**Who it is for**
- Builders of gantry robots and cutting machines. Their axes run in shifts, reverse all day and stop only for planned service.

**What it is**
- A rack and pinion drive with a right-angle servo worm gearbox: one gearbox with its pinion, and one metre of rack.
- The customer supplies motor, brake, guides and cables.

**Performance**
- Rated 150 N m at the pinion, ratio 10:1.
- With the motor at 3,000 rpm: at least 0.75 m/s. At rated torque: at least 5 kN along the rack.
- Bearing life of 20,000 hours at a working force of 3 kN.
- Average output of 1 kW over a cycle, in a dusty hall at up to 40 °C, with the housing below 90 °C.
- Gearbox play of at most 8 arcmin, recoverable after wear without dismantling.
- Pinion replaceable on site without draining the oil.

**What it must fit**
- Motor standing upright, IEC 60072 flange FF100: pilot 80 × 3 mm, four M6 on a 100 mm circle, shaft 19 × 40 mm.
- Beam with a shoulder under the rack and eight M6 holes per metre, 125 mm apart, 9 mm above the shoulder. Racks must join end to end.
- Carriage with M8 screws, on the pinion side, underneath or at either end. At least 50 mm between the pinion-side mounting face and the rack.
- Gearbox without motor within 200 mm along the rack, 250 mm across it and 260 mm high. Whole set under 20 kg.

**Volume, cost and maker**
- 1,500 sets a year.
- Upper end of the market: cost matters, but after life and accuracy.
- We are a gearbox machine shop. We have no hob for worm wheels and cannot grind the teeth of gears or worms.

## Design

**What the rack fixes**

I start at the rack, because the beam leaves little choice there. Its holes are 125 mm apart and bars must join, so a metre has to hold a whole number of teeth. Straight teeth of module 2.5 have a pitch of 7.854 mm, which gives 127.3 teeth per metre and a broken tooth at every joint. Fifteen teeth per hole pitch give 8.333 mm. With a normal module of 2.5 that is a helix of 19.53°, which also runs more smoothly. The ends of the bar follow the slant through the middle of a gap.

Force and speed bracket the pinion. At 150 N m, 5 kN needs a pitch diameter below 60 mm. At 300 rpm, 0.75 m/s needs at least 48 mm. Twenty teeth give 53.05 mm: 150 / 0.02653 = 5.65 kN and 0.83 m/s. The teeth also push the pinion away with 2.2 kN and along its axis with 2.0 kN. The side force on the shaft is √(5.65² + 2.2²) = 6.1 kN.

**Carrying a pinion that far out**

The carriage needs its 50 mm, and I leave 63 mm between housing face and rack. The middle of the teeth is then 129.5 mm from the gearbox's middle plane. With only the wheel's two bearings, 63 mm apart, the front one would carry 6.1 × 161 / 63 = 15.6 kN. So I add a snout with a roller bearing close behind the teeth. It takes about 6.1 × 98 / 59 = 10 kN.

At the 3 kN working force that becomes 5.3 kN. An NU 1007 with the reinforced roller set, rated 35.8 kN, then lasts (35.8 / 5.3)^(10/3) million turns, about 32,000 h at 300 rpm. The ordinary set, rated 22.6 kN, would last about 7,000 h. The roller bearing takes no thrust; that goes to the two 7008 angular contact bearings at the wheel.

The snout is one piece of C45 from housing spigot to nose, so both its bearings stay on one axis. Its wall over the rollers is only 3.8 mm at the thinnest place, and aluminium would give three times as much there.

**A pinion that comes out dry**

A pinion cut on the wheel's own shaft would be stiffer, but changing it would open the oil room. I give the wheel a hollow shaft with a lip seal at each end and pass the pinion's shank through it. A shrink disc at the back squeezes the two together; it holds 570 N m on a 30 mm shank. With the disc loosened, the pinion pulls out forwards, its inner bearing ring slipping through the rollers.

The price is wind-up. About 100 mm of 30 mm shank twists by 8 arcmin at rated torque, 0.06 mm at the rack. It is elastic and not play, but the servo will feel it.

**Worm and wheel without a worm hob**

Three starts on thirty teeth give 10:1. At 60 mm between axes, with axial module 3, the wheel's pitch diameter is 90 mm and the worm's 30 mm. I estimate 390 MPa on the flanks at rated torque against 520 allowed. That is the value for centrifugally cast CuSn12Ni2, before the factors for speed and life; the model says only phosphor bronze, so grade and factors must be settled before release. The stress on the flanks grows roughly with the centre distance to the power −1.5, so 50 mm would bring it to about 510 and leave hardly any margin.

The wheel is bronze. Its gaps are cut with a small ball mill to the envelope of the worm, one indexed gap at a time. This is slow, and it is the dearest consequence of having no hob. The worm is case-hardened and its flanks polished. The pinion's flanks stay as hobbed and hardened. The set will be less accurate than one with ground teeth, and play has to be set at the tightest place of a turn.

The worm's lead angle is 16.7°, so it runs at about 88% efficiency and needs 150 / 10 / 0.88 = 17 N m from the motor. It also runs backwards, so the motor's brake must hold a vertical axis. The brake loses that load as soon as the motor is lifted off, the shrink disc loosened or the gearbox backed off the rack. The set's manual therefore demands a mechanical lock or prop that holds the axis's full weight, in place before any of these jobs begins and until the brake holds the load again. It is part of the customer's machine, not of the set.

The wheel pushes the worm lengthwise with 150 / 0.045 = 3.3 kN. A back-to-back pair of 7305 bearings at the motor end takes this. They are greased and sit dry above the input seal. The 6303 at the lower end floats, so the worm can grow as it warms.

**Taking up play without steps**

A worm with two leads, shifted lengthwise, would need shims and a matching wheel. I move the wheel instead. Snout and rear hub have their bearing seats 0.2 mm off their spigots, and turning both alike shifts the wheel towards the worm. A quarter turn takes out 2 × 0.2 × tan 20° = 0.15 mm. It also lowers the pinion by 0.2 mm, so the gearbox must be backed off the rack first and that mesh set again.

Each hub has a rim 4 mm thick, clamped by a red ring whose step is 3.9 mm deep. The ring therefore meets the rim first. Eight M5 screws hold each ring. The pinion tilts the snout with about 6.1 × 87.5 = 530 N m. I estimate at least 31 kN on the rim, which lifts at about 780 N m; this needs a test.

**Housing and heat**

At 1 kW average output the worm loses 136 W. A plain box of 180 × 110 × 150 mm has 0.127 m² and would run about 70 K above the hall at 15 W/m²K. I may use 50 K, which needs 0.18 m², so the sides carry fins. I have yet to add up their area, and the friction of seals and bearings that comes on top of the 136 W.

The housing is A356, gravity die cast round a sand core. At this volume a die pays, and the inside is wider than its mouths. In iron, about 1.25 litres of metal would add some 5.6 kg and break the mass limit. Its side bores are 100 mm, so the 99 mm wheel goes in whole and no split is needed. Opposite seats are bored in one set-up.

The rear hub, clamping rings, end cap, neck and motor plate are 6061, turned or milled from stock. The rack is C45, with its teeth cut and induction-hardened; its flanks are flat, so a surface grinder can finish them. The shafts are turned and ground. Bearings, seals, shrink disc and coupling are bought.

**Putting it together**

The input seal goes in first, then the wheel on its shaft with spacer and bearings, through the side. Rear hub and snout follow with their rings. The worm is screwed down through its seal: its 36 mm thread passes the 38 mm lip, and its 22 mm neck passes the wheel's throat. The lower bearing goes on from below, then the end cap. The neck clamps the upper pair. Then I set the play, slide in the pinion and tighten the shrink disc.

The claw coupling's lower screw is reached through a 26 mm side hole with a plug. The customer clamps the upper hub on the motor first. Oil goes in at the left end, about 0.15 litres, and drains underneath. No cable belongs to the set; the motor's cables run in the machine's own chain.

**Check against the brief**

- 150 N m, 10:1: ratio met; the torque is to be proved by test.
- Speed: met, 0.83 m/s against 0.75.
- Force: 5.65 kN against 5 by the pinion's size, but not shown until the torque is. The strength of the pinion's and rack's teeth has to be calculated first.
- 20,000 h at 3 kN: to be tested. The roller bearing works out at about 32,000 h; I have not worked out the others at this load, and must do so before the design is released.
- Housing below 90 °C: to be tested, once the heat sum is complete; if that falls short, the fins must grow.
- Dusty hall: open. The snout seal and the rear output seal face the dust, and their form A has no dust lip. Both must become form AS.
- Play of 8 arcmin: to be tested; I aim at 6. Recovery from outside: met, as long as the carriage leaves the front ring's screws free.
- Pinion change with the oil in: met. It needs 183 mm of free room beyond the pinion's end.
- Motor flange: met, with an 80 mm pilot bore, four M6 on 100 mm and a 19 mm hub; the 40 mm shaft ends 6 mm above the worm. The plate's screw heads lie 2 mm under the motor's pilot.
- Rack holes and joints: met. Under the snout, though, the beam may stand only about 12 mm above the rack's base, so its M6 threads have full metal over them for only about 10 mm of their depth. Whether the buyers' beams can be that low is still to be asked.
- M8 mounting on the pinion side, underneath and at both ends: met. The top has holes too, but the neck overlaps two of them by 0.5 mm, so that pattern can't be used whole. A carriage underneath covers the drain, and one at the worm's end covers the filler, so it needs an opening there.
- 50 mm to the rack: met, 63 mm.
- Size: met, 180 × 219 × 232 mm over the shrink disc's screws and the pinion, against 200 × 250 × 260.
- Mass under 20 kg: met by estimate, 17 kg.
- Cost: not costed. The milled wheel is the first place to look: its machine time, at 1,500 a year, has to be set against a quote for wheels hobbed elsewhere. The model still has the milled one.

design.py (build123d, millimetres) builds the pieces and their assembly, and ends with product, the parts list, where each made piece names the folder of its shop programs. Its other words: bodies: what moves as one, the first standing still; joins: how the copies of a body hold; joints: a tree, each at 0 in the pose drawn; flexible: thin and springy; couples: gears, screws, belts and cables; order: each copy with the way it comes from, and how far; show: about six seconds of the product at work; stands: false if it is held, hung or bolted down; mounted: what a wall, door or bench holds; hosted: borne by the machine named in part_of; part_of: the larger machine; yearly: how many are made in a year; spec: the ratings, loads, sizes and flows of such a product; tolerances: datums, sizes and fits that matter, by piece. Part 1 of 2:

FILE: design.py
"""Rack and pinion drive with a servo worm gearbox: size 060, 10:1, 150 N m, helical rack of module 2.5."""

import math
from functools import cache

from build123d import *


def tan(degrees):
    return math.tan(math.radians(degrees))


# ---- Axes
AXIS_HEIGHT = 75
CENTRE_DISTANCE = 60
ECCENTRIC = 0.2  # bores of snout and rear hub off their spigots, high point up: turning both sets the worm's backlash, without steps
PRESSURE_ANGLE = 20

# ---- Shop sizes
EDGE = 0.5  # lead-in and broken edge
ROOT = -0.5  # a negative corner size is a radius
RELIEF, RELIEF_DEPTH = 0.75, 0.3  # radius and depth of the undercut at a ground shoulder
SLIP = 0.02  # play of a spigot, off the shaft
TIGHT = 0.01  # bearing seat k5, over the bore
ROLLER_TIGHT = 0.02  # top of m5, on which the roller bearing's inner ring doesn't creep
SEAL_LEAD = 20  # degrees, on a shaft that enters a lip seal; DIN 3760
DRILL_POINT = 140
PITCH = {4: 0.7, 5: 0.8, 6: 1, 8: 1.25, 12: 1.5, 25: 1.5}
TAP_DRILL = {4: 3.3, 5: 4.2, 6: 5, 8: 6.8, 12: 10.5}
CLEARANCE = {4: 4.5, 5: 5.5, 6: 6.6}
COUNTERBORE = {4: (8, 4.5), 5: (9.5, 5.5), 6: (11, 6.5)}
SCREW, SCREW_LENGTH = 5, 20
SCREW_TAP = (13.7, 15)  # depth of thread, depth of drill
CORD, GLAND_DEPTH, GLAND_WIDTH = 2, 1.5, 2.8  # O-rings and their grooves

# ---- Bought parts: bore, outside, width
OUTPUT_BEARING = (40, 68, 15)  # 7008
SNOUT_BEARING, ROLLER_TRACK = (35, 62, 14), 42  # NU 1007 ECP, with the reinforced roller set: takes 10 kN, and leaves the thrust to the 7008s
FIXED_BEARING = (25, 62, 17)  # 7305 B, back to back, sealed, in a dry room over the input seal
FLOATING_BEARING = (17, 47, 14)  # 6303, in the oil
OUTPUT_SEAL = (38, 62, 7)  # its track lies under the bearing's bore, so that the inner ring passes clear
SNOUT_SEAL = (45, 62, 7)
INPUT_SEAL = (38, 50, 7)  # in the roof of the oil room, in the worm's spray; the thread passes through it
SEAL_ENTRY_D = 34.8  # where the lead-ins of the 38 tracks begin
SHIM, WORM_SHIM, SHIM_PLAY = (55, 68, 0.5), (50, 62, 0.5), 0.25  # DIN 988, outside d12; the thickness is chosen at assembly
LOCKNUT, LOCKNUT_FACE = (25, 38, 9), 32  # KMK 5
SHRINK_DISC = (36, 72, 23.5)
SHRINK_RING, SHRINK_CIRCLE, SHRINK_SCREWS = 10, 52, 5
KEY = (14, 9, 36)  # DIN 6885 A
KEY_IN_SHAFT, KEY_IN_HUB, KEYWAY_R = 5.5, 3.8, 0.5
WORM_CLIP = (16.2, 1, 1.1, 2.3)  # DIN 471 17: groove, thickness, groove width, ring depth
PINION_CLIP = (33.7, 1.5, 1.6, 2.35)  # snap ring SW 35, which passes through the rollers
SNOUT_CLIP = (65, 2, 2.15, 5.5)  # DIN 472 62
PLUG, PLUG_HEAD, PLUG_HEAD_HEIGHT, PLUG_LENGTH = 12, 17, 3, 12  # DIN 908 M12 x 1.5
PLUG_RING = (12, 16, 1.5)  # DIN 7603

# ---- Worm and throated wheel, DIN 3975 form ZA: 390 MPa on the flanks at the rated torque
STARTS, WHEEL_TEETH, WHEEL_MODULE = 3, 30, 3  # axial module
LEAD = STARTS * math.pi * WHEEL_MODULE
WHEEL_PITCH_D = WHEEL_TEETH * WHEEL_MODULE
WORM_PITCH_D = 2 * CENTRE_DISTANCE - WHEEL_PITCH_D
WORM_TIP_D, WORM_ROOT_D, WORM_LENGTH = WORM_PITCH_D + 2 * WHEEL_MODULE, WORM_PITCH_D - 2.5 * WHEEL_MODULE, 44
WORM_GAP = 2  # width of the thread's groove at its root
THROAT_R = WORM_PITCH_D / 2 - WHEEL_MODULE  # the wheel's tips, about the worm's axis
GAP_R = WORM_PITCH_D / 2 + 1.3 * WHEEL_MODULE  # the wheel's roots, about the worm's axis
WHEEL_D, WHEEL_WIDTH, WHEEL_BACKLASH = WHEEL_PITCH_D + 3 * WHEEL_MODULE, 22, 0.06
WHEEL_HUB_D, WHEEL_HUB_WIDTH, WHEEL_BORE, WHEEL_SHRINK = 72, 40, 50, 0.09  # the shrink fit alone holds the rated torque in hot oil

# ---- Rack and pinion
MODULE, PINION_TEETH, RACK_TEETH = 2.5, 20, 120
RACK_LENGTH, RACK_SIDE, RACK_CHAMFER = 1000, 24, 2
RACK_PITCH = RACK_LENGTH / RACK_TEETH
HELIX = math.degrees(math.acos(math.pi * MODULE / RACK_PITCH))  # 19 deg 31' 42"
RACK_SKEW = RACK_SIDE * math.tan(math.radians(HELIX))
RACK_PITCH_LINE = RACK_SIDE - MODULE
RACK_VEE, RACK_ROOT_R = math.pi * MODULE / 4 / tan(PRESSURE_ANGLE), 1.25  # depth under the pitch line at which a gap's flanks would meet; full root radius
RACK_HOLES, RACK_HOLE_PITCH, RACK_HOLE_HEIGHT = 8, 125, 9
RACK_HOLE, RACK_COUNTERBORE = 7, (11, 7)  # for ISO 4762 M6
RACK_DOWEL, RACK_DOWEL_SPAN = 5.7, 936.6  # reamed to 6 on the machine
RACK_SHIFT = -2  # middle of the rack from the pinion
PINION_PITCH_D = PINION_TEETH * RACK_PITCH / math.pi
PINION_D, PINION_WIDTH, PINION_END, PINION_BACKLASH = 58, 25, 142, 0.1
TRAVEL = 460

# ---- Housing, about the output bore
LEFT, RIGHT, HALF_WIDTH, HALF_HEIGHT = -115, 65, 55, 75
WORM_X = -CENTRE_DISTANCE
MAIN_BORE, FLANGE_SEAT, FLANGE_RECESS = 100, 42, 131
BOSS_R, TUBE_R = 64.5, 39
POST_Z = 47
FIN_PITCH, FIN_TIP, FIN_CORNER, END_FIN_CORNER = 10.6, 2.8, 32, 17
SHORT_GROOVES = ((3, -92), (4, -92), (5, -85))  # row, where it begins
RIB_Y, WELL_Y, WELL_Z, WELL_FLOOR = 13, 8, 23, -102
LEDGE_X, LEDGE_Z, LEDGE_THICKNESS = 63, 37, 5
END_LUG, TOP_LUG, LUG_HOLE, LUG_NOTCH = (-105, 37.5), (29, 66), 9, 19
POCKET_Y, POCKET_WIDTH, END_POCKET_FLOOR, TOP_POCKET_FLOOR = 30, 18, -95, 59
MOUNT, MOUNT_TAP = 8, (13, 15.5)
MOUNT_X, MOUNT_Y, MOUNT_Z = (-95, 45), 35, 55
CHAMBER_R, CHAMBER_Y, WORM_ROOM_X, WORM_ROOM_Y, WORM_ROOM_Z = 52, 23, -88, 24, 37
PLUG_FACE, FILL_SEAT, DRAIN_X, DRAIN_SEAT = 19, -100.5, 0, -69
STOCK, DRAFT, SLIDE_DRAFT, CAST_RADIUS = 2, 1, 2, 1.6

# ---- Flanges, snout and rear hub, along the output axis from the middle plane
FLANGE_D, FLANGE_CIRCLE, FLANGE_SCREWS = 130, 116, 8
JACK_ANGLE = 56
HUB_FACE_D, RING_PLAY = 94, 0.2
RIM_D, RIM_TOP = 108, 46  # the rim of snout and rear hub, which the red flanges clamp to the housing
RING_GAP = 0.1  # a red flange meets the rim first, and its outer edge lands as the screws are tightened
CLAMP_BAND = 0.015  # plus or minus, on each face of the rim and of the flange's step, so that this gap always stays
FLANGE_GLAND = 35
BEARING_AT = 24
SHIM_AT = BEARING_AT + OUTPUT_BEARING[2]
SEAL_AT = SHIM_AT + SHIM[2]
SEAL_END = SEAL_AT + OUTPUT_SEAL[2]
RECESS_D, RECESS_FLOOR = 76, 48.5  # room for the shrink disc
MARK_R, MARK_D, MARK_DEPTH = 42, 4, 6  # at the high point; takes the pin of the setting spanner
SNOUT_D, SNOUT_END, SNOUT_BORE, SNOUT_FILLET = 70, 107, 50, 3
SNOUT_BEARING_AT = 83.5
SNOUT_CLIP_AT = SNOUT_BEARING_AT + SNOUT_BEARING[2]
ROLLER_SEAT_D = SNOUT_BEARING[0] + ROLLER_TIGHT
SHAFT_REAR, SHAFT_FRONT = -76, 51
CLAMP_BORE, GUIDE_BORE, BORE_STEP = 30, 31, -46  # stepped, as the shrunk wheel closes the middle by 0.03
SHANK_D, GUIDE_D, GUIDE_AT, STOP_D = CLAMP_BORE - SLIP / 2, GUIDE_BORE - SLIP, 28, 34.8
COLLAR_D, SHRINK_AT = 56, -49.5
CENTRE_HOLE, CENTRE_CONE, CENTRE_DEPTH = 4, 8.5, 8  # DIN 332 A

# ---- Worm line and adapter, as heights above the output bore
INPUT_SEAL_AT, FIXED_AT, FLOATING_AT = 41.5, 49, -56
NUT_AT = FIXED_AT + 2 * FIXED_BEARING[2]
WORM_BOTTOM, WORM_NECK_D, WORM_NECK_R, TRACK_AT = -62, 22, 2, 35  # the lower end passes the wheel's throat
CAP_D, CAP_RECESS, CAP_SEAT, CAP_THICKNESS, CAP_SPIGOT, CAP_POCKET = 69, 70, -67, 7.5, 10.5, 36
CAP_SCREW, CAP_SCREW_LENGTH, CAP_CIRCLE, CAP_SCREWS, CAP_TAP = 4, 10, 58, 4, (9, 11)
NECK_D, NECK_TOP = 92, 137
NECK_BORE, NECK_FLOOR, NECK_WEB_D, NECK_WEB_AT = 62, 91, 50, NUT_AT + WORM_SHIM[2]  # the web clamps the fixed bearings, which centre the neck
NECK_CIRCLE, NECK_SCREWS, NECK_SCREW_SEAT, NECK_TAP = 76, 6, 85, (11.5, 13.5)
ACCESS_Z, ACCESS_HOLE, ACCESS_DEPTH, ACCESS_FACE, ACCESS_SEAT, ACCESS_PLUG_D = 102, 26, 23, 31, 42, 30
RIB_D, RIB_PITCH, RIBS, SKIRT_D = 26.4, 2, 3, 24.4  # the plug's thin ribs fold over in the hole
PLATE_SIDE, PLATE_CORNER_D, PLATE_BOTTOM, PLATE_TOP, PLATE_BORE = 100, 130, 135, 157, 70
PLATE_CIRCLE, PLATE_SCREWS, PLATE_COUNTERBORE = 82, 6, 10
MOTOR_PILOT, MOTOR_PILOT_FLOOR, MOTOR_CIRCLE, MOTOR_SCREW, MOTOR_TAP = 80, 147, 100, 6, (14, 16)  # IEC 60072 flange FF100
SPARE_HOLE, SPARE_DEPTH, SPARE_CIRCLE, SPARE_ANGLE = 5, 10, 105, 36
HUB_D, HUB_LENGTH, HUB_AT, HUB_GAP, CLAW_HEIGHT, CLAWS, CLAW_ANGLE = 55, 18, 93, 18, 16, 4, 24  # claw coupling, size 24
STAR_BORE, STAR_RING_D = 21, 30
WORM_STUB_D, MOTOR_SHAFT_D = 16, 19
CLAMP_SCREW, CLAMP_OFFSET, CLAMP_SEAT, CLAMP_SLIT, HUB_TURN = 6, 19, 7, 2, 242


def on_circle(d, count, start=0):
    angles = [math.radians(start + 360 * k / count) for k in range(count)]
    return [(d / 2 * math.cos(a), d / 2 * math.sin(a)) for a in angles]


FLANGE_HOLES = on_circle(FLANGE_CIRCLE, FLANGE_SCREWS)
JACK_HOLES = on_circle(FLANGE_CIRCLE, 2, JACK_ANGLE)
NECK_HOLES = on_circle(NECK_CIRCLE, NECK_SCREWS, 30)
PLATE_HOLES = on_circle(PLATE_CIRCLE, PLATE_SCREWS)
CAP_HOLES = on_circle(CAP_CIRCLE, CAP_SCREWS, 45)
MOTOR_HOLES = on_circle(MOTOR_CIRCLE, 4, 45)
SPARE_HOLES = on_circle(SPARE_CIRCLE, 2, SPARE_ANGLE)
SHRINK_HOLES = on_circle(SHRINK_CIRCLE, SHRINK_SCREWS)
LUG_HOLES = [(x, side * z) for x, z in (END_LUG, TOP_LUG) for side in (1, -1)]
RACK_HOLE_X = [(k - (RACK_HOLES - 1) / 2) * RACK_HOLE_PITCH for k in range(RACK_HOLES)]
RACK_DOWEL_X = [-RACK_DOWEL_SPAN / 2, RACK_DOWEL_SPAN / 2]

# ---- Turned outlines: (diameter, z) or (diameter, z, corner)
FLANGE_BACK = FLANGE_SEAT + RING_GAP
FLANGE_OUTSIDE = [(FLANGE_D, FLANGE_BACK, EDGE), (FLANGE_D, HALF_WIDTH, EDGE)]
FLANGE_INSIDE = [
    (HUB_FACE_D + RING_PLAY, HALF_WIDTH, EDGE), (HUB_FACE_D + RING_PLAY, RIM_TOP, 0.8),
    (RIM_D + RING_PLAY, RIM_TOP, -0.4), (RIM_D + RING_PLAY, FLANGE_BACK, 0.3)]

HUB_SPIGOT = [(MAIN_BORE - SLIP, BEARING_AT, 1), (MAIN_BORE - SLIP, FLANGE_SEAT, ROOT), (RIM_D, FLANGE_SEAT, 0.3)]
HUB_FACE = [(RIM_D, RIM_TOP, EDGE), (HUB_FACE_D, RIM_TOP, -0.8), (HUB_FACE_D, HALF_WIDTH, EDGE)]
HUB_SEATS = [
    (OUTPUT_BEARING[1], BEARING_AT, EDGE), (OUTPUT_BEARING[1], SEAL_AT), (OUTPUT_SEAL[1], SEAL_AT, EDGE),
    (OUTPUT_SEAL[1], SEAL_END, ROOT), (SNOUT_BORE, SEAL_END, EDGE)]
HUB_RECESS = [(SNOUT_BORE, RECESS_FLOOR, EDGE), (RECESS_D, RECESS_FLOOR, ROOT), (RECESS_D, HALF_WIDTH, EDGE)]
SNOUT_BARREL = [(SNOUT_D, HALF_WIDTH, -SNOUT_FILLET), (SNOUT_D, SNOUT_END, 1)]
SNOUT_SEAT = [(SNOUT_BORE, SNOUT_BEARING_AT, EDGE), (SNOUT_BEARING[1], SNOUT_BEARING_AT, ROOT), (SNOUT_BEARING[1], SNOUT_END, EDGE)]

PINION_BACK = PINION_END - PINION_WIDTH
PINION_SHANK = [
    (SHANK_D, SHAFT_REAR, 1), (SHANK_D, GUIDE_AT - 2), (GUIDE_D, GUIDE_AT), (GUIDE_D, SHAFT_FRONT, -RELIEF), (STOP_D, SHAFT_FRONT, EDGE),
    (STOP_D, SNOUT_BEARING_AT - 8), (ROLLER_SEAT_D, SNOUT_BEARING_AT - 6),
    (ROLLER_SEAT_D, SNOUT_CLIP_AT, -RELIEF), (SNOUT_SEAL[0], SNOUT_CLIP_AT, 2), (SNOUT_SEAL[0], PINION_BACK, -1),
    (PINION_D, PINION_BACK, 1), (PINION_D, PINION_END, 1)]

HOLLOW_SEAT_D = OUTPUT_BEARING[0] + TIGHT
LEAD_IN = (OUTPUT_SEAL[0] - SEAL_ENTRY_D) / 2 / tan(SEAL_LEAD)
SHRINK_LEAD_IN = (SHRINK_DISC[0] - SEAL_ENTRY_D) / 2 / tan(SEAL_LEAD)
SEAT_END, TRACK_START = SHIM_AT - 1, SEAL_AT + 0.5
HOLLOW_REAR = [
    (SEAL_ENTRY_D, SHAFT_REAR), (SHRINK_DISC[0], SHAFT_REAR + SHRINK_LEAD_IN), (SHRINK_DISC[0], SHRINK_AT),
    (OUTPUT_SEAL[0], SHRINK_AT + LEAD_IN - SHRINK_LEAD_IN), (OUTPUT_SEAL[0], -TRACK_START), (HOLLOW_SEAT_D, -SEAT_END),
    (HOLLOW_SEAT_D, 0.5 - WHEEL_HUB_WIDTH / 2, ROOT), (WHEEL_BORE + WHEEL_SHRINK, 0.5 - WHEEL_HUB_WIDTH / 2, EDGE),
    (WHEEL_BORE + WHEEL_SHRINK, WHEEL_HUB_WIDTH / 2, -RELIEF), (COLLAR_D, WHEEL_HUB_WIDTH / 2, EDGE)]
HOLLOW_FRONT = [
    (COLLAR_D, BEARING_AT, EDGE), (HOLLOW_SEAT_D, BEARING_AT, -RELIEF), (HOLLOW_SEAT_D, SEAT_END), (OUTPUT_SEAL[0], TRACK_START),
    (OUTPUT_SEAL[0], SHAFT_FRONT - LEAD_IN), (SEAL_ENTRY_D, SHAFT_FRONT)]
HOLLOW_BORE = [(GUIDE_BORE, SHAFT_FRONT, EDGE), (GUIDE_BORE, BORE_STEP), (CLAMP_BORE, BORE_STEP - 2), (CLAMP_BORE, SHAFT_REAR, EDGE)]

WHEEL_SIDE = [(WHEEL_D, WHEEL_WIDTH / 2, 1.5), (WHEEL_HUB_D, WHEEL_WIDTH / 2, -1), (WHEEL_HUB_D, WHEEL_HUB_WIDTH / 2, EDGE)]
SPACER_WIDTH, SPACER_BORE = BEARING_AT - WHEEL_HUB_WIDTH / 2, OUTPUT_BEARING[0] + 0.1

WORM_TOP = HUB_AT + HUB_LENGTH
FLOATING_TOP = FLOATING_AT + FLOATING_BEARING[2]
WORM_LOWER = [
    (FLOATING_BEARING[0] + TIGHT, WORM_BOTTOM, EDGE), (FLOATING_BEARING[0] + TIGHT, FLOATING_TOP, -RELIEF), (WORM_NECK_D, FLOATING_TOP, 0.3),
    (WORM_NECK_D, -WORM_LENGTH / 2 - 3, -WORM_NECK_R), (WORM_TIP_D, -WORM_LENGTH / 2 + 3)]
WORM_WAIST = [
    (WORM_TIP_D, WORM_LENGTH / 2 - 3), (WORM_NECK_D, WORM_LENGTH / 2 + 3, -WORM_NECK_R), (WORM_NECK_D, TRACK_AT, -WORM_NECK_R),
    (SEAL_ENTRY_D, TRACK_AT), (INPUT_SEAL[0], TRACK_AT + LEAD_IN)]
WORM_UPPER = [
    (INPUT_SEAL[0], FIXED_AT, 1), (FIXED_BEARING[0] + TIGHT, FIXED_AT, -RELIEF), (FIXED_BEARING[0] + TIGHT, NUT_AT), (LOCKNUT[0], NUT_AT + 1),
    (LOCKNUT[0], HUB_AT, 1), (WORM_STUB_D, HUB_AT, ROOT), (WORM_STUB_D, WORM_TOP, EDGE)]

CAP_BOTTOM, CAP_TOP = CAP_SEAT - CAP_THICKNESS, CAP_SEAT + CAP_SPIGOT
CAP_GLAND = CAP_SEAT + 2.5
CAP_OUTSIDE = [
    (CAP_D, CAP_BOTTOM, EDGE), (CAP_D, CAP_SEAT, EDGE), (FLOATING_BEARING[1] - 2 * SLIP, CAP_SEAT, ROOT),
    (FLOATING_BEARING[1] - 2 * SLIP, CAP_TOP, 1)]

NECK_OUTSIDE = [(NECK_D - SLIP, HALF_HEIGHT, 1), (NECK_D - SLIP, NECK_TOP, EDGE)]
NECK_INSIDE = [(NECK_BORE, NECK_TOP, EDGE), (NECK_BORE, NECK_FLOOR, ROOT), (NECK_WEB_D, NECK_FLOOR, EDGE)]
NECK_SEAT = [(NECK_WEB_D, NECK_WEB_AT, EDGE), (FIXED_BEARING[1], NECK_WEB_AT), (FIXED_BEARING[1], HALF_HEIGHT, EDGE)]

# ---- Grooves: (diameter at the floor, from z, width)
FLANGE_GROOVE = (MAIN_BORE - 2 * GLAND_DEPTH, FLANGE_GLAND, GLAND_WIDTH)
SNOUT_CLIP_GROOVE = (SNOUT_CLIP[0], SNOUT_CLIP_AT, SNOUT_CLIP[2])
CAP_GROOVE = (FLOATING_BEARING[1] - 2 * GLAND_DEPTH, CAP_GLAND, GLAND_WIDTH)
PINION_GROOVE = (PINION_CLIP[0], SNOUT_BEARING_AT - PINION_CLIP[2], PINION_CLIP[2])
WORM_GROOVES = [(WORM_CLIP[0], FLOATING_AT - WORM_CLIP[2], WORM_CLIP[2]), (LOCKNUT[0] - 2.3, NUT_AT - 0.5, 3)]

# ---- Undercuts: (diameter of the seat, z of the middle)
PINION_RELIEFS = [(GUIDE_BORE, SHAFT_FRONT - RELIEF), (SNOUT_BEARING[0], SNOUT_CLIP_AT - RELIEF)]
HOLLOW_RELIEFS = [(WHEEL_BORE, WHEEL_HUB_WIDTH / 2 - RELIEF), (OUTPUT_BEARING[0], BEARING_AT + RELIEF)]
WORM_RELIEFS = [(FLOATING_BEARING[0], FLOATING_TOP - RELIEF), (FIXED_BEARING[0], FIXED_AT + RELIEF)]


# ---- Sketches and cutters that several pieces use
def half_section(corners):
    """Half the section of a turned shape, with its chamfers and radii."""
    with BuildSketch(Plane.XZ) as section:
        Polygon(*[(c[0] / 2, c[1]) for c in corners], align=None)
        for d, z, size in (c for c in corners if len(c) == 3):
            corner = section.vertices().sort_by_distance((d / 2, z, 0))[0]
            if size > 0:
                chamfer(corner, size)
            else:
                fillet(corner, -size)
    return section.sketch


def band(inner, outer, z0, z1):
    return half_section([(inner, z0), (outer, z0), (outer, z1), (inner, z1)])


def groove(floor, z, width, depth=2):
    """Section of a groove in a shaft; a negative depth gives one in a bore."""
    return band(floor, floor + 2 * depth, z, z + width)


def undercut(seat, z):
    with BuildSketch(Plane.XZ) as section:
        with Locations((seat / 2 - RELIEF_DEPTH + RELIEF + 0.5, z)):
            SlotCenterToCenter(1, 2 * RELIEF)
    return section.sketch


def cutter(corners):
    with BuildPart() as tool:
        revolve(half_section(corners), Axis.Z)
    return tool.part


def drilled(d, depth):
    """A blind hole down from z = 0, ending in the drill's point."""
    return cutter([(0, 0), (d, 0), (d, -depth), (0, -depth - d / 2 / tan(DRILL_POINT / 2))])


def tapped(d, thread, depth):
    """A blind tapped hole down from z = 0, with a chamfered mouth."""
    core = TAP_DRILL[d]
    return cutter([(0, 0), (d + 0.6, 0), (d, -0.3), (d, -thread), (core, -thread), (core, -depth), (0, -depth - core / 2 / tan(DRILL_POINT / 2))])


def bored(d, depth, mouth=EDGE):
    """A flat-bottomed bore down from z = 0, with its lead-in."""
    return cutter([(0, 0), (d + 2 * mouth, 0), (d, -mouth), (d, -depth), (0, -depth)])


def gear_section(teeth, module, helix, backlash):
    """Transverse section of a helical involute gear, a tooth on +x; its tips stand a little over the blank."""
    stretch = 1 / math.cos(math.radians(helix))
    pitch_r, angle = teeth * module * stretch / 2, math.atan(tan(PRESSURE_ANGLE) * stretch)
    base_r, root_r, tip_r = pitch_r * math.cos(angle), pitch_r - 1.25 * module, pitch_r + 1.1 * module
    first_r = max(base_r, root_r)

    def half_tooth(r):
        roll = math.acos(min(base_r / r, 1))
        return (math.pi * module * stretch - 2 * backlash) / (4 * pitch_r) + math.tan(angle) - angle - math.tan(roll) + roll

    def point(r, a):
        return r * math.cos(a), r * math.sin(a)

    radii = [first_r + (tip_r - first_r) * (k / 6) ** 1.5 for k in range(7)]
    step, foot = 2 * math.pi / teeth, half_tooth(first_r)
    with BuildSketch() as section:
        with BuildLine():
            for a in (k * step for k in range(teeth)):
                for side in (-1, 1):
                    Spline([point(r, a + side * half_tooth(r)) for r in radii])
                    if first_r > root_r:
                        Line(point(root_r, a + side * foot), point(first_r, a + side * foot))
                Line(point(tip_r, a - half_tooth(tip_r)), point(tip_r, a + half_tooth(tip_r)))
                ThreePointArc(point(root_r, a + foot), point(root_r, a + step / 2), point(root_r, a + step - foot))
        make_face()
    return section.face()


def twisted(section, z0, z1, lead):
    """The section, as it lies at z = 0, screwed from z0 to z1; a negative lead is left-handed."""
    start = Pos(0, 0, z0) * Rot(0, 0, 360 * z0 / lead) * section
    return Solid.extrude_linear_with_rotation(start, (0, 0, z0), (0, 0, z1 - z0), 360 * (z1 - z0) / lead)


# ---- Housing
def across(y):
    return Plane.XZ.offset(y)


def casting_outline(y, boss=True):
    """The casting seen along the output axis, at y from the parting."""
    lean = y * tan(DRAFT)
    out = STOCK + (HALF_WIDTH + STOCK) * tan(DRAFT) - lean
    with BuildSketch(across(y)) as outline:
        Polygon((LEFT - out, -HALF_HEIGHT - out), (RIGHT + out, -HALF_HEIGHT - out), (RIGHT + out, -POST_Z - lean), (0, -POST_Z - lean),
                (0, POST_Z + lean), (RIGHT + out, POST_Z + lean), (RIGHT + out, HALF_HEIGHT + out), (LEFT - out, HALF_HEIGHT + out), align=None)
        if boss:
            Circle(BOSS_R - lean)
            fillet([v for v in outline.vertices() if 0 < v.X < RIGHT], 2)
    return outline.sketch


def rounded_end(radius, z):
    """What the fins between -z and z lose at the corner of the worm's end."""
    x, y = LEFT - STOCK, -HALF_WIDTH - STOCK
    with BuildPart() as corner:
        with BuildSketch():
            Polygon((x - 5, y - 5), (x + radius, y - 5), (x + radius, y + radius), (x - 5, y + radius), align=None)
            with Locations((x + radius, y + radius)):
                Circle(radius, mode=Mode.SUBTRACT)
        extrude(amount=z, both=True)
    return corner.part


def fin_gap(start=None):
    """One gap between two fins: from x = start to the boss, or else round the worm's end as far as the rib."""
    face, width = HALF_WIDTH + STOCK, FIN_PITCH - FIN_TIP + 2 * STOCK * tan(DRAFT)
    left, floor = (start, TUBE_R) if start else (LEFT - 10, RIB_Y)
    with BuildPart() as gap:
        with BuildSketch(across(face)):
            with Locations(((left - 20) / 2, 0)):
                if start:
                    RectangleRounded(-20 - left, width, 3)
                else:
                    Rectangle(-20 - left, width)
        extrude(amount=floor - face, taper=DRAFT)
        if not start:
            with BuildSketch():
                with Locations((WORM_X / 2, 0)):
                    SlotCenterToCenter(CENTRE_DISTANCE, 2 * TUBE_R)
            extrude(amount=FIN_PITCH, both=True, mode=Mode.SUBTRACT)
        roots = [e for e in gap.edges() if e.bounding_box().min.Y > -TUBE_R - 0.1]
        fillet([e for e in roots if start or LEFT - 5 < e.center().X < -21], CAST_RADIUS)
    return gap.part


def fin_gaps():
    """The gaps between the cooling fins of one side."""
    seat = FLANGE_SEAT + STOCK
    with BuildPart() as gaps:
        with Locations(*[(0, 0, row * FIN_PITCH) for row in range(-2, 3)]):
            add(fin_gap())
        for row, start in SHORT_GROOVES:
            with Locations((0, 0, row * FIN_PITCH), (0, 0, -row * FIN_PITCH)):
                add(fin_gap(start))
        with Locations(across(0)):
            Cone(BOSS_R, BOSS_R - seat * tan(DRAFT), seat, align=(Align.CENTER, Align.CENTER, Align.MIN), mode=Mode.SUBTRACT)
    return gaps.part


@cache
def casting_body():
    """The outside of the casting, with its stock, as the two die halves form it."""
    face, seat = HALF_WIDTH + STOCK, FLANGE_SEAT + STOCK
    with BuildPart() as body:
        loft([casting_outline(0), casting_outline(seat)], ruled=True)
        loft([casting_outline(seat, False), casting_outline(face, False)], ruled=True)
        add(fin_gaps(), mode=Mode.SUBTRACT)
        add([rounded_end(FIN_CORNER, 2 * FIN_PITCH), rounded_end(END_FIN_CORNER, END_LUG[1])], mode=Mode.SUBTRACT)
        with BuildSketch(across(0)):
            with Locations(*[(LEDGE_X - 10, side * LEDGE_Z) for side in (1, -1)]):
                RectangleRounded(20, LEDGE_THICKNESS, 1.5)
        extrude(amount=FLANGE_SEAT - 1, taper=DRAFT)
        with BuildSketch(across(seat)):
            Circle(FLANGE_RECESS / 2 - STOCK - 1)
        extrude(amount=face - seat + 1, taper=-SLIDE_DRAFT, mode=Mode.SUBTRACT)
        mirror(about=Plane.XZ)
    return body.part


def end_pockets(reach):
    """The two lug pockets and the filler well in the worm's end, drawn along -x."""
    with BuildPart() as pockets:
        with BuildSketch(Plane.ZY.offset(-END_POCKET_FLOOR)):
            with Locations((END_LUG[1], 0), (-END_LUG[1], 0)):
                RectangleRounded(POCKET_WIDTH - 1, 2 * POCKET_Y, 2)
        extrude(amount=reach + END_POCKET_FLOOR, taper=-SLIDE_DRAFT)
        with BuildSketch(Plane.ZY.offset(-WELL_FLOOR)):
            RectangleRounded(2 * WELL_Z - 1, 2 * WELL_Y - 1, 2)
        extrude(amount=reach + WELL_FLOOR, taper=-SLIDE_DRAFT)
        fillet([e for e in pockets.edges() if e.bounding_box().min.X > WELL_FLOOR - 0.1], CAST_RADIUS)
    return pockets.part


def top_pocket(reach):
    """The lug pocket in the top, drawn along +z; the bottom has its twin."""
    with BuildPart() as pocket:
        with BuildSketch(Plane.XY.offset(TOP_POCKET_FLOOR)):
            with Locations((TOP_LUG[0], 0)):
                RectangleRounded(POCKET_WIDTH, 2 * POCKET_Y - 2, 4)
        extrude(amount=reach - TOP_POCKET_FLOOR, taper=-SLIDE_DRAFT)
        fillet(pocket.faces().sort_by(Axis.Z)[0].edges(), 2)
    return pocket.part


def oil_room(reach_y, reach_z):
    """The cored inside: wheel chamber, worm chamber and the four rough bores"""
    with BuildPart() as room:
        Cylinder(CHAMBER_R, 2 * CHAMBER_Y, rotation=(90, 0, 0))
        fillet(room.edges().filter_by(GeomType.CIRCLE), 2.5)
        with BuildPart() as worm_room:
            with BuildSketch():
                with Locations((WORM_ROOM_X / 2 - 8, 0)):
                    RectangleRounded(-WORM_ROOM_X - 16, 2 * WORM_ROOM_Y, 14)
            extrude(amount=WORM_ROOM_Z, both=True)
            fillet(worm_room.edges().filter_by(Axis.Z, reverse=True), 3)
        Cylinder(MAIN_BORE / 2 - STOCK, 2 * reach_y, rotation=(90, 0, 0))
        with Locations((WORM_X, 0, 0)):
            Cylinder(FLOATING_BEARING[1] / 2 - STOCK, 2 * reach_z)
    return room.part


def make_housing():
    sides = [Plane((0, -HALF_WIDTH, 0), (1, 0, 0), (0, -1, 0)), Plane((0, HALF_WIDTH, 0), (1, 0, 0), (0, 1, 0))]
    top, bottom = Plane.XY.offset(HALF_HEIGHT), Plane((0, 0, -HALF_HEIGHT), (1, 0, 0), (0, 0, -1))
    left, right = Plane((LEFT, 0, 0), (0, -1, 0), (-1, 0, 0)), Plane((RIGHT, 0, 0), (0, 1, 0), (1, 0, 0))
    mount, screw_hole, sunk = tapped(MOUNT, *MOUNT_TAP), tapped(SCREW, *SCREW_TAP), HALF_WIDTH - FLANGE_SEAT
    with BuildPart() as housing:
        add(casting_body())
        add([end_pockets(10 - LEFT), oil_room(HALF_WIDTH + 10, HALF_HEIGHT + 10)], mode=Mode.SUBTRACT)
        with Locations(Rot(0, 0, 0), Rot(180, 0, 0)):
            add(top_pocket(HALF_HEIGHT + 10), mode=Mode.SUBTRACT)
        with Locations(((LEFT + RIGHT) / 2, 0, 0)):
            Box(RIGHT - LEFT, 2 * HALF_WIDTH, 2 * HALF_HEIGHT, mode=Mode.INTERSECT)

        # Front and back: flange seats, lug notches, mounting holes
        for side in sides:
            with BuildSketch(side):
                Circle(FLANGE_RECESS / 2)
                for way in (1, -1):
                    with Locations((END_LUG[0] - 10, way * END_LUG[1])):
                        SlotCenterToCenter(20, LUG_NOTCH)
                    with Locations((TOP_LUG[0], way * TOP_LUG[1])):
                        Rectangle(LUG_NOTCH, 40)
            extrude(amount=-sunk, mode=Mode.SUBTRACT)
            with Locations(side.offset(-sunk)):
                add(bored(MAIN_BORE, FLANGE_SEAT, 1), mode=Mode.SUBTRACT)
                with Locations(*FLANGE_HOLES):
                    add(screw_hole, mode=Mode.SUBTRACT)
                with Locations(*LUG_HOLES):
                    Hole(LUG_HOLE / 2, FLANGE_SEAT - POCKET_Y + 5)
            with Locations(side), Locations(*[(x, z) for x in MOUNT_X for z in (MOUNT_Z, -MOUNT_Z)]):
                add(mount, mode=Mode.SUBTRACT)
        with Locations(top, bottom), Locations(*[(x, y) for x in MOUNT_X for y in (MOUNT_Y, -MOUNT_Y)]):
            add(mount, mode=Mode.SUBTRACT)
        with Locations(left, right), GridLocations(2 * MOUNT_Y, 2 * MOUNT_Z, 2, 2):
            add(mount, mode=Mode.SUBTRACT)

        # Top: seats of the fixed bearings and of the input seal, screws of the neck
        with Locations(top), Locations((WORM_X, 0)):
            add(bored(FIXED_BEARING[1], HALF_HEIGHT - FIXED_AT), mode=Mode.SUBTRACT)
            with Locations((0, 0, FIXED_AT - HALF_HEIGHT)):
                add(bored(INPUT_SEAL[1], FIXED_AT - INPUT_SEAL_AT), mode=Mode.SUBTRACT)
            Hole(FLOATING_BEARING[1] / 2, HALF_HEIGHT - WORM_ROOM_Z + 5)
            with Locations(*NECK_HOLES):
                add(tapped(SCREW, *NECK_TAP), mode=Mode.SUBTRACT)

        # Bottom: end cap, seat of the floating bearing
        with Locations(bottom), Locations((WORM_X, 0)):
            Hole(CAP_RECESS / 2, HALF_HEIGHT + CAP_SEAT)
            with Locations((0, 0, -HALF_HEIGHT - CAP_SEAT)):
                add(bored(FLOATING_BEARING[1], -CAP_SEAT - WORM_ROOM_Z + 5, 1), mode=Mode.SUBTRACT)
                with Locations(*CAP_HOLES):
                    add(tapped(CAP_SCREW, *CAP_TAP), mode=Mode.SUBTRACT)

        # Filler in the well, drain underneath
        for place, seat, wall in ((left, FILL_SEAT - LEFT, WORM_ROOM_X - FILL_SEAT), (bottom.shift_origin((DRAIN_X, 0, -HALF_HEIGHT)), HALF_HEIGHT + DRAIN_SEAT, -DRAIN_SEAT - CHAMBER_R)):
            with Locations(place):
                Hole(PLUG_FACE / 2, seat)
                with Locations((0, 0, -seat)):
                    add(bored(PLUG, wall + 2, 0.3), mode=Mode.SUBTRACT)
    return housing.part


# ---- Output line
def make_flange():
    """The red ring, front and rear alike."""
    with BuildPart() as flange:
        revolve(half_section(FLANGE_OUTSIDE + FLANGE_INSIDE), Axis.Z)
        with Locations(Plane.XY.offset(HALF_WIDTH)):
            with Locations(*FLANGE_HOLES):
                CounterBoreHole(CLEARANCE[SCREW] / 2, COUNTERBORE[SCREW][0] / 2, COUNTERBORE[SCREW][1], HALF_WIDTH - FLANGE_SEAT)
            with Locations(*JACK_HOLES):
                add(bored(SCREW, HALF_WIDTH - FLANGE_SEAT, 0.3), mode=Mode.SUBTRACT)
    return flange.part


def eccentric_hub(outside, inside):
    """Spigot, rim and outside on the origin; bearing seat, seal seat and the further bores above it."""
    end = inside[-1][1]
    with BuildPart() as hub:
        revolve(half_section([(0, BEARING_AT), *HUB_SPIGOT, *HUB_FACE, *outside, (0, end)]), Axis.Z)
        revolve(groove(*FLANGE_GROOVE), Axis.Z, mode=Mode.SUBTRACT)
        with BuildPart(mode=Mode.PRIVATE) as bores:
            revolve(band(0, HUB_FACE_D, BEARING_AT, end), Axis.Z)
            revolve(half_section([(FLANGE_D, BEARING_AT), *HUB_SEATS, *inside, (FLANGE_D, end)]), Axis.Z, mode=Mode.SUBTRACT)
        with Locations((0, ECCENTRIC)):
            add(bores.part, mode=Mode.SUBTRACT)
        with Locations((0, MARK_R, HALF_WIDTH)):
            add(drilled(MARK_D, MARK_DEPTH), mode=Mode.SUBTRACT)
    return hub.part


def make_snout():
    """One piece from the spigot to the nose: it carries the wheel's front bearing and the pinion's, in line at every setting."""
    with BuildPart() as snout:
        add(eccentric_hub(SNOUT_BARREL, SNOUT_SEAT))
        with Locations((0, ECCENTRIC)):
            add(cutter([(0, SNOUT_CLIP_AT), (SNOUT_CLIP[0], SNOUT_CLIP_AT), (SNOUT_CLIP[0], SNOUT_CLIP_AT + SNOUT_CLIP[2]), (0, SNOUT_CLIP_AT + SNOUT_CLIP[2])]), mode=Mode.SUBTRACT)
    return snout.part


def make_rear_hub():
    return eccentric_hub([], HUB_RECESS)


def centre_hole(size=1.0):
    hole, cone, depth = (size * v for v in (CENTRE_HOLE, CENTRE_CONE, CENTRE_DEPTH))
    return cutter([(0, 0), (cone, 0), (hole, (hole - cone) / 2 / tan(30)), (hole, -depth), (0, -depth - hole / 2 / tan(DRILL_POINT / 2))])


def make_pinion_shaft():  # flanks left as hobbed and hardened, for want of a gear grinder
    teeth = gear_section(PINION_TEETH, MODULE, HELIX, PINION_BACKLASH)
    with BuildPart() as shaft:
        revolve(half_section([(0, SHAFT_REAR), *PINION_SHANK, (0, PINION_END)]), Axis.Z)
        with BuildPart(mode=Mode.SUBTRACT):
            revolve(band(0, PINION_D + 2, PINION_BACK, PINION_END), Axis.Z)
            with Locations((0, 0, PINION_BACK)):
                add(twisted(teeth, -1, PINION_WIDTH + 1, -math.pi * PINION_PITCH_D / tan(HELIX)), mode=Mode.SUBTRACT)
            revolve(band(0, SNOUT_SEAL[0] + 1, PINION_BACK - 1, PINION_END + 1), Axis.Z, mode=Mode.SUBTRACT)
        revolve(groove(*PINION_GROOVE), Axis.Z, mode=Mode.SUBTRACT)
        for relief in PINION_RELIEFS:
            revolve(undercut(*relief), Axis.Z, mode=Mode.SUBTRACT)
        with Locations((0, 0, PINION_END), Location((0, 0, SHAFT_REAR), (180, 0, 0))):
            add(centre_hole(), mode=Mode.SUBTRACT)
    return shaft.part


def make_hollow_shaft():
    with BuildPart() as shaft:
        revolve(half_section(HOLLOW_REAR + HOLLOW_FRONT + HOLLOW_BORE), Axis.Z)
        for relief in HOLLOW_RELIEFS:
            revolve(undercut(*relief), Axis.Z, mode=Mode.SUBTRACT)
        with BuildPart(mode=Mode.SUBTRACT) as keyway:
            with BuildSketch(Plane.YZ.offset(WHEEL_BORE / 2 - KEY_IN_SHAFT)):
                SlotOverall(KEY[2], KEY[0], rotation=90)
            extrude(amount=KEY[1])
            fillet(keyway.faces().sort_by(Axis.X)[0].edges(), KEYWAY_R)
    return shaft.part


def half_thread(r):
    """Half the axial thickness, at r from the worm's axis, of the thread that the wheel's gaps make room for: with backlash, and a full round over its tip."""
    def straight(at):
        return (math.pi * WHEEL_MODULE / 2 + WHEEL_BACKLASH) / 2 - (at - WORM_PITCH_D / 2) * tan(PRESSURE_ANGLE)

    round_r = straight(GAP_R) / tan(45 - PRESSURE_ANGLE / 2)
    over = r - (GAP_R - round_r)
    return math.sqrt(max(round_r ** 2 - over ** 2, 0)) if over > round_r * math.sin(math.radians(PRESSURE_ANGLE)) else straight(r)


def gap_outline(z, steps=14):
    """A gap of the wheel on +x, in the plane z: what the worm's section in that plane sweeps as it rolls on the pitch circle."""
    deepest = math.sqrt(GAP_R ** 2 - z ** 2)
    root, points = CENTRE_DISTANCE - deepest, []
    for k in range(-steps, steps + 1):
        side, r, reach = math.copysign(1, k), root + (WHEEL_D / 2 + 0.5 - root) * (k / steps) ** 2, []
        widest = math.acos(root / r)
        for swing in (widest * n / 200 for n in range(-200, 201)):
            x = CENTRE_DISTANCE - r * math.cos(swing)
            flank = LEAD * math.atan2(z, x) / (2 * math.pi) + side * half_thread(math.hypot(x, z))
            reach.append(side * (swing + (flank - r * math.sin(swing)) / (WHEEL_PITCH_D / 2)))
        points.append((r * math.cos(side * max(reach)), r * math.sin(side * max(reach))))
    return points


GAP_PLANES = [(WHEEL_WIDTH / 2 + 1) * k / 6 for k in range(-6, 7)]


def make_worm_wheel():  # flanks cut with a ball mill, for want of a worm hob
    lower = [(d, -z, corner) for d, z, corner in reversed(WHEEL_SIDE)]
    bore = [(WHEEL_BORE, WHEEL_HUB_WIDTH / 2, EDGE), (WHEEL_BORE, -WHEEL_HUB_WIDTH / 2, EDGE)]
    with BuildPart(mode=Mode.PRIVATE) as gap:
        for z in GAP_PLANES:
            points = gap_outline(z)
            with BuildSketch(Plane.XY.offset(z)):
                with BuildLine():
                    add(Edge.make_spline([Vector(p) for p in points], parameters=list(range(len(points)))))
                    Line(points[-1], points[0])
                make_face()
        loft()
    with BuildPart() as wheel:
        revolve(half_section(lower + WHEEL_SIDE + bore), Axis.Z)
        Torus(CENTRE_DISTANCE, THROAT_R, mode=Mode.SUBTRACT)
        with PolarLocations(0, WHEEL_TEETH, 180 / WHEEL_TEETH):
            add(gap.part, mode=Mode.SUBTRACT)
        with BuildSketch():
            Rectangle(WHEEL_BORE / 2 + KEY_IN_HUB, KEY[0], align=(Align.MIN, Align.CENTER))
        extrude(amount=WHEEL_HUB_WIDTH, both=True, mode=Mode.SUBTRACT)
    return wheel.part


def make_spacer_ring():
    with BuildPart() as ring:
        revolve(half_section([(SPACER_BORE, 0, EDGE), (COLLAR_D, 0, EDGE), (COLLAR_D, SPACER_WIDTH, EDGE), (SPACER_BORE, SPACER_WIDTH, EDGE)]), Axis.Z)
    return ring.part


# ---- Worm line
def worm_groove():
    """One turn of one start, its lower end on +x at z = 0."""
    deep = (WORM_TIP_D - WORM_ROOT_D) / 2 + 0.5
    mouth = WORM_GAP / 2 + deep * tan(PRESSURE_ANGLE)
    section = half_section([(WORM_ROOT_D, -WORM_GAP / 2), (WORM_ROOT_D + 2 * deep, -mouth), (WORM_ROOT_D + 2 * deep, mouth), (WORM_ROOT_D, WORM_GAP / 2)])
    with BuildPart() as turn:
        with BuildLine():
            Helix(LEAD, LEAD, WORM_PITCH_D / 2)
        sweep(section, is_frenet=True)
    return turn.part


def make_worm():  # flanks polished after hardening, for want of a thread grinder
    turn = worm_groove()
    with BuildPart() as worm:
        revolve(half_section([(0, WORM_BOTTOM), *WORM_LOWER, *WORM_WAIST, *WORM_UPPER, (0, WORM_TOP)]), Axis.Z)
        for start in range(STARTS):
            for z in (-LEAD, 0):
                with Locations(Location((0, 0, z), (0, 0, 360 * start / STARTS))):
                    add(turn, mode=Mode.SUBTRACT)
        for cut in WORM_GROOVES:
            revolve(groove(*cut), Axis.Z, mode=Mode.SUBTRACT)
        for relief in WORM_RELIEFS:
            revolve(undercut(*relief), Axis.Z, mode=Mode.SUBTRACT)
        with Locations((0, 0, WORM_TOP), Location((0, 0, WORM_BOTTOM), (180, 0, 0))):
            add(centre_hole(0.5), mode=Mode.SUBTRACT)
    return worm.part


def make_end_cap():
    pocket = [(CAP_POCKET, CAP_TOP, EDGE), (CAP_POCKET, CAP_SEAT), (0, CAP_SEAT), (0, CAP_BOTTOM)]
    with BuildPart() as cap:
        revolve(half_section(CAP_OUTSIDE + pocket), Axis.Z)
        revolve(groove(*CAP_GROOVE), Axis.Z, mode=Mode.SUBTRACT)
        with Locations(Plane((0, 0, CAP_BOTTOM), (1, 0, 0), (0, 0, -1))), Locations(*CAP_HOLES):
            CounterBoreHole(CLEARANCE[CAP_SCREW] / 2, COUNTERBORE[CAP_SCREW][0] / 2, COUNTERBORE[CAP_SCREW][1], CAP_THICKNESS)
    return cap.part


def make_neck():
    with BuildPart() as neck:
        revolve(half_section(NECK_OUTSIDE + NECK_INSIDE + NECK_SEAT), Axis.Z)
        with Locations((0, 0, NECK_TOP)), Locations(*NECK_HOLES):
            CounterBoreHole(CLEARANCE[SCREW] / 2, COUNTERBORE[SCREW][0] / 2, NECK_TOP - NECK_SCREW_SEAT, NECK_TOP - HALF_HEIGHT)
        with Locations((0, 0, NECK_TOP)), Locations(*PLATE_HOLES):
            add(tapped(SCREW, *SCREW_TAP), mode=Mode.SUBTRACT)
        with Locations(Plane((-NECK_D / 2, 0, ACCESS_Z), (0, -1, 0), (-1, 0, 0))):
            CounterBoreHole(ACCESS_HOLE / 2, ACCESS_FACE / 2, NECK_D / 2 - ACCESS_SEAT, ACCESS_DEPTH)
    return neck.part


def make_motor_plate():
    with BuildPart() as plate:
        with BuildSketch(Plane.XY.offset(PLATE_BOTTOM)):
            Rectangle(PLATE_SIDE, PLATE_SIDE)
            Circle(PLATE_CORNER_D / 2, mode=Mode.INTERSECT)
        extrude(amount=PLATE_TOP - PLATE_BOTTOM)
        chamfer(plate.edges().filter_by(Axis.Z, reverse=True), EDGE)
        with Locations(Plane((0, 0, PLATE_BOTTOM), (1, 0, 0), (0, 0, -1))):
            add(bored(NECK_D, NECK_TOP - PLATE_BOTTOM), mode=Mode.SUBTRACT)
        with Locations((0, 0, PLATE_TOP)):
            Hole(PLATE_BORE / 2)
            add(bored(MOTOR_PILOT, PLATE_TOP - MOTOR_PILOT_FLOOR), mode=Mode.SUBTRACT)
            with Locations(*PLATE_HOLES):
                CounterBoreHole(CLEARANCE[SCREW] / 2, PLATE_COUNTERBORE / 2, PLATE_TOP - MOTOR_PILOT_FLOOR)
            with Locations(*MOTOR_HOLES):
                add(tapped(MOTOR_SCREW, *MOTOR_TAP), mode=Mode.SUBTRACT)
            with Locations(*SPARE_HOLES):
                add(drilled(SPARE_HOLE, SPARE_DEPTH), mode=Mode.SUBTRACT)
    return plate.part


def make_rack():
    """Origin in the middle of the base's back edge. The ends follow the teeth, through the middle of a gap, so that bars join."""
    half, deep = RACK_LENGTH / 2, RACK_VEE + 1.2 * MODULE
    with BuildPart(mode=Mode.PRIVATE) as gap:
        with BuildSketch(Plane.XZ.rotated((0, 0, -HELIX))) as vee:
            with Locations((0, RACK_PITCH_LINE - RACK_VEE)):
                Polygon((0, 0), (deep * tan(PRESSURE_ANGLE), deep), (-deep * tan(PRESSURE_ANGLE), deep), align=None)
            fillet(vee.vertices().sort_by(Axis.Y)[0], RACK_ROOT_R)
        extrude(amount=1.5 * RACK_SIDE, both=True)
    with BuildPart() as rack:
        with BuildSketch(Plane.XZ):
            Rectangle(RACK_LENGTH, RACK_SIDE, align=(Align.CENTER, Align.MIN))
        extrude(amount=math.hypot(RACK_SIDE, RACK_SKEW), dir=(-RACK_SKEW, -RACK_SIDE, 0))
        with Locations(*[(k * RACK_PITCH - half, 0) for k in range(RACK_TEETH + 1)]):
            add(gap.part, mode=Mode.SUBTRACT)
        with BuildSketch(Plane.YZ):  # clears the corner of the machine's shoulder
            Polygon((0, 0), (0, RACK_CHAMFER), (-RACK_CHAMFER, 0), align=None)
        extrude(amount=RACK_LENGTH, both=True, mode=Mode.SUBTRACT)
        with Locations(Plane.XZ.offset(RACK_SIDE)):
            with Locations(*[(x, RACK_HOLE_HEIGHT) for x in RACK_HOLE_X]):
                CounterBoreHole(RACK_HOLE / 2, RACK_COUNTERBORE[0] / 2, RACK_COUNTERBORE[1], RACK_SIDE)
            with Locations(*[(x, RACK_HOLE_HEIGHT) for x in RACK_DOWEL_X]):
                Hole(RACK_DOWEL / 2, RACK_SIDE)
    return rack.part


# ---- Bought parts
def make_inner_ring(bore, outside, width, track=None):
    shoulder = track or bore + 0.32 * (outside - bore)
    with BuildPart() as ring:
        revolve(half_section([(bore, 0, -0.6), (shoulder, 0), (shoulder, width), (bore, width, -0.6)]), Axis.Z)
    return ring.part


def make_outer_ring(bore, outside, width, track=None):
    cage, shoulder = (track or bore + 0.32 * (outside - bore)) + 0.2, outside - 0.32 * (outside - bore)
    with BuildPart() as ring:
        revolve(half_section([(cage, 0.3), (shoulder, 0.3), (shoulder, 0), (outside, 0, -0.6), (outside, width, -0.6), (shoulder, width), (shoulder, width - 0.3), (cage, width - 0.3)]), Axis.Z)
    return ring.part


def make_lip_seal(bore, outside, width):
    """Its open side, toward the oil, is at z = 0."""
    with BuildPart() as seal:
        revolve(half_section([(outside - 3, 0), (outside, 0, EDGE), (outside, width, EDGE), (bore + 1, width), (bore + 1.6, 3.5), (bore, 2), (bore + 1.4, 0.8),
                              (bore + 4.5, 0.8), (bore + 4.5, width - 1.8), (outside - 3, width - 1.8)]), Axis.Z)
    return seal.part


def make_flat_ring(bore, outside, width):
    with BuildPart() as ring:
        revolve(band(bore, outside, 0, width), Axis.Z)
    return ring.part


def make_shim(bore, outside, width):
    with BuildPart() as ring:
        revolve(band(bore, outside - SHIM_PLAY, 0, width), Axis.Z)
    return ring.part


def make_o_ring(bore):
    with BuildPart() as ring:
        Torus((bore + CORD) / 2, CORD / 2)
    return ring.part


def make_circlip(seat, thickness, depth):
    """On a shaft; with a negative depth, in a bore."""
    ear = seat / 2 + 0.75 * depth
    with BuildPart() as clip:
        with BuildSketch():
            Circle(max(seat / 2, seat / 2 + depth))
            with Locations((ear, 0.7 * abs(depth) + 1), (ear, -0.7 * abs(depth) - 1)):
                Circle(0.6 * abs(depth))
                Circle(0.25 * abs(depth), mode=Mode.SUBTRACT)
            Circle(min(seat / 2, seat / 2 + depth), mode=Mode.SUBTRACT)
            Rectangle(seat, 2, align=(Align.MIN, Align.CENTER), mode=Mode.SUBTRACT)
        extrude(amount=thickness)
    return clip.part


def make_snap_ring(seat, thickness, depth):
    with BuildPart() as ring:
        revolve(band(seat, seat + 2 * depth, 0, thickness), Axis.Z, 350)
    return ring.part

def make_cap_screw(d, length):
    head, socket = {4: (7, 3), 5: (8.5, 4), 6: (10, 5)}[d]
    with BuildPart() as screw:
        revolve(half_section([(0, -length), (d, -length, d / 10), (d, 0), (head, 0), (head, d, d / 10), (0, d)]), Axis.Z)
        with BuildSketch(Plane.XY.offset(d)):
            RegularPolygon(socket / 2, 6, major_radius=False)
        extrude(amount=-0.55 * d, mode=Mode.SUBTRACT)
    return screw.part


def make_hex_bolt(d=6, length=SCREW_LENGTH):
    with BuildPart() as bolt:
        revolve(half_section([(0, -length), (d, -length, d / 10), (d, 0), (0, 0)]), Axis.Z)
        with BuildSketch():
            RegularPolygon(5, 6, major_radius=False)
        extrude(amount=4)
    return bolt.part


def make_key():
    with BuildPart() as key:
        with BuildSketch(Plane.YZ):
            SlotOverall(KEY[2], KEY[0], rotation=90)
        extrude(amount=KEY[1])
        chamfer(key.faces().sort_by(Axis.X)[0].edges(), KEYWAY_R + 0.1)
    return key.part


def make_locknut():
    bore, outside, width = LOCKNUT
    with BuildPart() as nut:
        revolve(half_section([(bore, 0), (LOCKNUT_FACE, 0), (outside, 1.7), (outside, width, EDGE), (bore, width)]), Axis.Z)
        with PolarLocations(outside / 2, 4):
            Box(4, 4, 3 * width, mode=Mode.SUBTRACT)
    return nut.part


def make_oil_plug():
    with BuildPart() as plug:
        revolve(half_section([(0, -PLUG_LENGTH), (PLUG, -PLUG_LENGTH, 1), (PLUG, 0), (PLUG_HEAD, 0), (PLUG_HEAD, PLUG_HEAD_HEIGHT, EDGE), (0, PLUG_HEAD_HEIGHT)]), Axis.Z)
        with BuildSketch(Plane.XY.offset(PLUG_HEAD_HEIGHT)):
            RegularPolygon(3, 6, major_radius=False)
        extrude(amount=-7, mode=Mode.SUBTRACT)
    return plug.part


def make_access_plug():
    bore, end = SKIRT_D - 2, -RIBS * RIB_PITCH
    ribs = [corner for z in (end + k * RIB_PITCH for k in range(RIBS)) for corner in ((SKIRT_D, z), (RIB_D, z + 0.7), (RIB_D, z + 0.9), (SKIRT_D, z + 0.9))]
    with BuildPart() as plug:
        revolve(half_section([(0, 1), (bore, 1), (bore, end), *ribs, (SKIRT_D, 0), (ACCESS_PLUG_D, 0), (ACCESS_PLUG_D, 2.5, -1), (0, 2.5)]), Axis.Z)
    return plug.part


def make_shrink_sleeve():
    bore, _, width = SHRINK_DISC
    with BuildPart() as sleeve:
        revolve(half_section([(bore, 0, EDGE), (bore + 3, 0), (bore + 6, SHRINK_RING), (bore + 6, width - SHRINK_RING), (bore + 3, width), (bore, width, EDGE)]), Axis.Z)
        Box(bore, 1, 3 * width, align=(Align.MIN, Align.CENTER, Align.CENTER), mode=Mode.SUBTRACT)
    return sleeve.part


def make_shrink_ring(hole):
    bore, outside, _ = SHRINK_DISC
    with BuildPart() as ring:
        revolve(half_section([(bore + 3, 0), (outside, 0, 1), (outside, SHRINK_RING, EDGE), (bore + 6, SHRINK_RING)]), Axis.Z)
        with Locations(*SHRINK_HOLES):
            Hole(hole / 2)
    return ring.part


def claw_sectors(inner_d, angle, count, start):
    with BuildSketch() as sectors:
        with PolarLocations(0, count, start):
            Polygon((0, 0), (HUB_D, -HUB_D * tan(angle / 2)), (HUB_D, HUB_D * tan(angle / 2)), align=None)
        Circle(HUB_D / 2, mode=Mode.INTERSECT)
        Circle(inner_d / 2, mode=Mode.SUBTRACT)
    return sectors.sketch


def make_coupling_hub(bore):
    with BuildPart() as hub:
        revolve(half_section([(bore, 0, EDGE), (HUB_D, 0, EDGE), (HUB_D, HUB_LENGTH), (bore, HUB_LENGTH, EDGE)]), Axis.Z)
        extrude(Pos(0, 0, HUB_LENGTH) * claw_sectors(STAR_RING_D + 1, CLAW_ANGLE, CLAWS, 45), amount=CLAW_HEIGHT, dir=(0, 0, 1))
        with Locations(Plane((CLAMP_OFFSET, -HUB_D / 2, HUB_LENGTH / 2), (1, 0, 0), (0, -1, 0))):
            CounterBoreHole(CLEARANCE[CLAMP_SCREW] / 2, COUNTERBORE[CLAMP_SCREW][0] / 2, HUB_D / 2 - CLAMP_SEAT, HUB_D / 2)
            Hole(CLAMP_SCREW / 2, HUB_D)
        Box(HUB_D, CLAMP_SLIT, 2 * HUB_LENGTH + 1, align=(Align.MIN, Align.CENTER, Align.CENTER), mode=Mode.SUBTRACT)
    return hub.part


def make_coupling_star():
    gap = HUB_GAP - CLAW_HEIGHT
    with BuildPart() as star:
        with BuildSketch(Plane.XY.offset(gap)):
            add(claw_sectors(STAR_BORE, 180 / CLAWS - CLAW_ANGLE, 2 * CLAWS, 22.5))
            Circle(STAR_RING_D / 2)
            Circle(STAR_BORE / 2, mode=Mode.SUBTRACT)
        extrude(amount=HUB_GAP - 2 * gap)
        with PolarLocations(HUB_D / 2 - 5, 2 * CLAWS, 22.5):
            Cylinder(1.5, HUB_GAP, align=(Align.CENTER, Align.CENTER, Align.MIN))
    return star.part


if __name__ == "__main__":
    def up(z, turn=0):
        return Location((0, 0, z), (0, 0, turn))

    def down(z):
        return Location((0, 0, z), (180, 0, 0))

    def at(points, z, flip=False):
        return [Pos(x, y) * (down(z) if flip else up(z)) for x, y in points]

    box = Pos(0, 0, AXIS_HEIGHT)
    front, rear = box * Rot(90, 0, 0), box * Rot(0, 0, 180) * Rot(90, 0, 0)
    front_axis, rear_axis = front * Pos(0, ECCENTRIC), rear * Pos(0, ECCENTRIC)
    axes, line = (front_axis, rear_axis), box * Pos(WORM_X, 0)
    filler, drain = box * Location((FILL_SEAT, 0, 0), (0, -90, 0)), box * Pos(DRAIN_X, 0) * down(DRAIN_SEAT)
    worm_hub = line * up(HUB_AT, HUB_TURN)
    motor_hub = line * up(HUB_AT + 2 * HUB_LENGTH + HUB_GAP, HUB_TURN + 45) * down(0)
    clamp = Location((CLAMP_OFFSET, -CLAMP_SEAT, HUB_LENGTH / 2), (90, 0, 0))
    shrink = rear_axis * up(-SHRINK_AT)
    rack_base = AXIS_HEIGHT + ECCENTRIC - PINION_PITCH_D / 2 - RACK_PITCH_LINE
    rack_back = PINION_END - RACK_SIDE
    pinion_turn = math.degrees((RACK_SHIFT + (rack_back - PINION_BACK) * tan(HELIX)) / (PINION_PITCH_D / 2))
    worm_turn = -360 * ECCENTRIC / LEAD

    screw, small_screw, clamp_screw = make_cap_screw(SCREW, SCREW_LENGTH), make_cap_screw(CAP_SCREW, CAP_SCREW_LENGTH), make_cap_screw(CLAMP_SCREW, SCREW_LENGTH)
    output_inner, output_outer = make_inner_ring(*OUTPUT_BEARING), make_outer_ring(*OUTPUT_BEARING)
    fixed_inner, fixed_outer = make_inner_ring(*FIXED_BEARING), make_outer_ring(*FIXED_BEARING)
    output_seal, shim, flange_o_ring = make_lip_seal(*OUTPUT_SEAL), make_shim(*SHIM), make_o_ring(FLANGE_GROOVE[0])
    flange, oil_plug, plug_ring, shrink_bolt = make_flange(), make_oil_plug(), make_flat_ring(*PLUG_RING), make_hex_bolt()
    pair = (line * up(FIXED_AT), line * up(FIXED_AT + FIXED_BEARING[2]))

    assembly = Compound(children=[
        Pos(RACK_SHIFT, -rack_back, rack_base) * make_rack(),  # Rack-1
        box * make_housing(),  # Housing-1
        front * flange,  # Front flange-1
        rear * flange,  # Rear flange-1
        rear * make_rear_hub(),  # Rear hub-1
        *[side * place * screw for side in (front, rear) for place in at(FLANGE_HOLES, HALF_WIDTH - COUNTERBORE[SCREW][1])],  # Flange screw
        *[side * up(FLANGE_GLAND + GLAND_WIDTH / 2) * flange_o_ring for side in (front, rear)],  # Flange O-ring
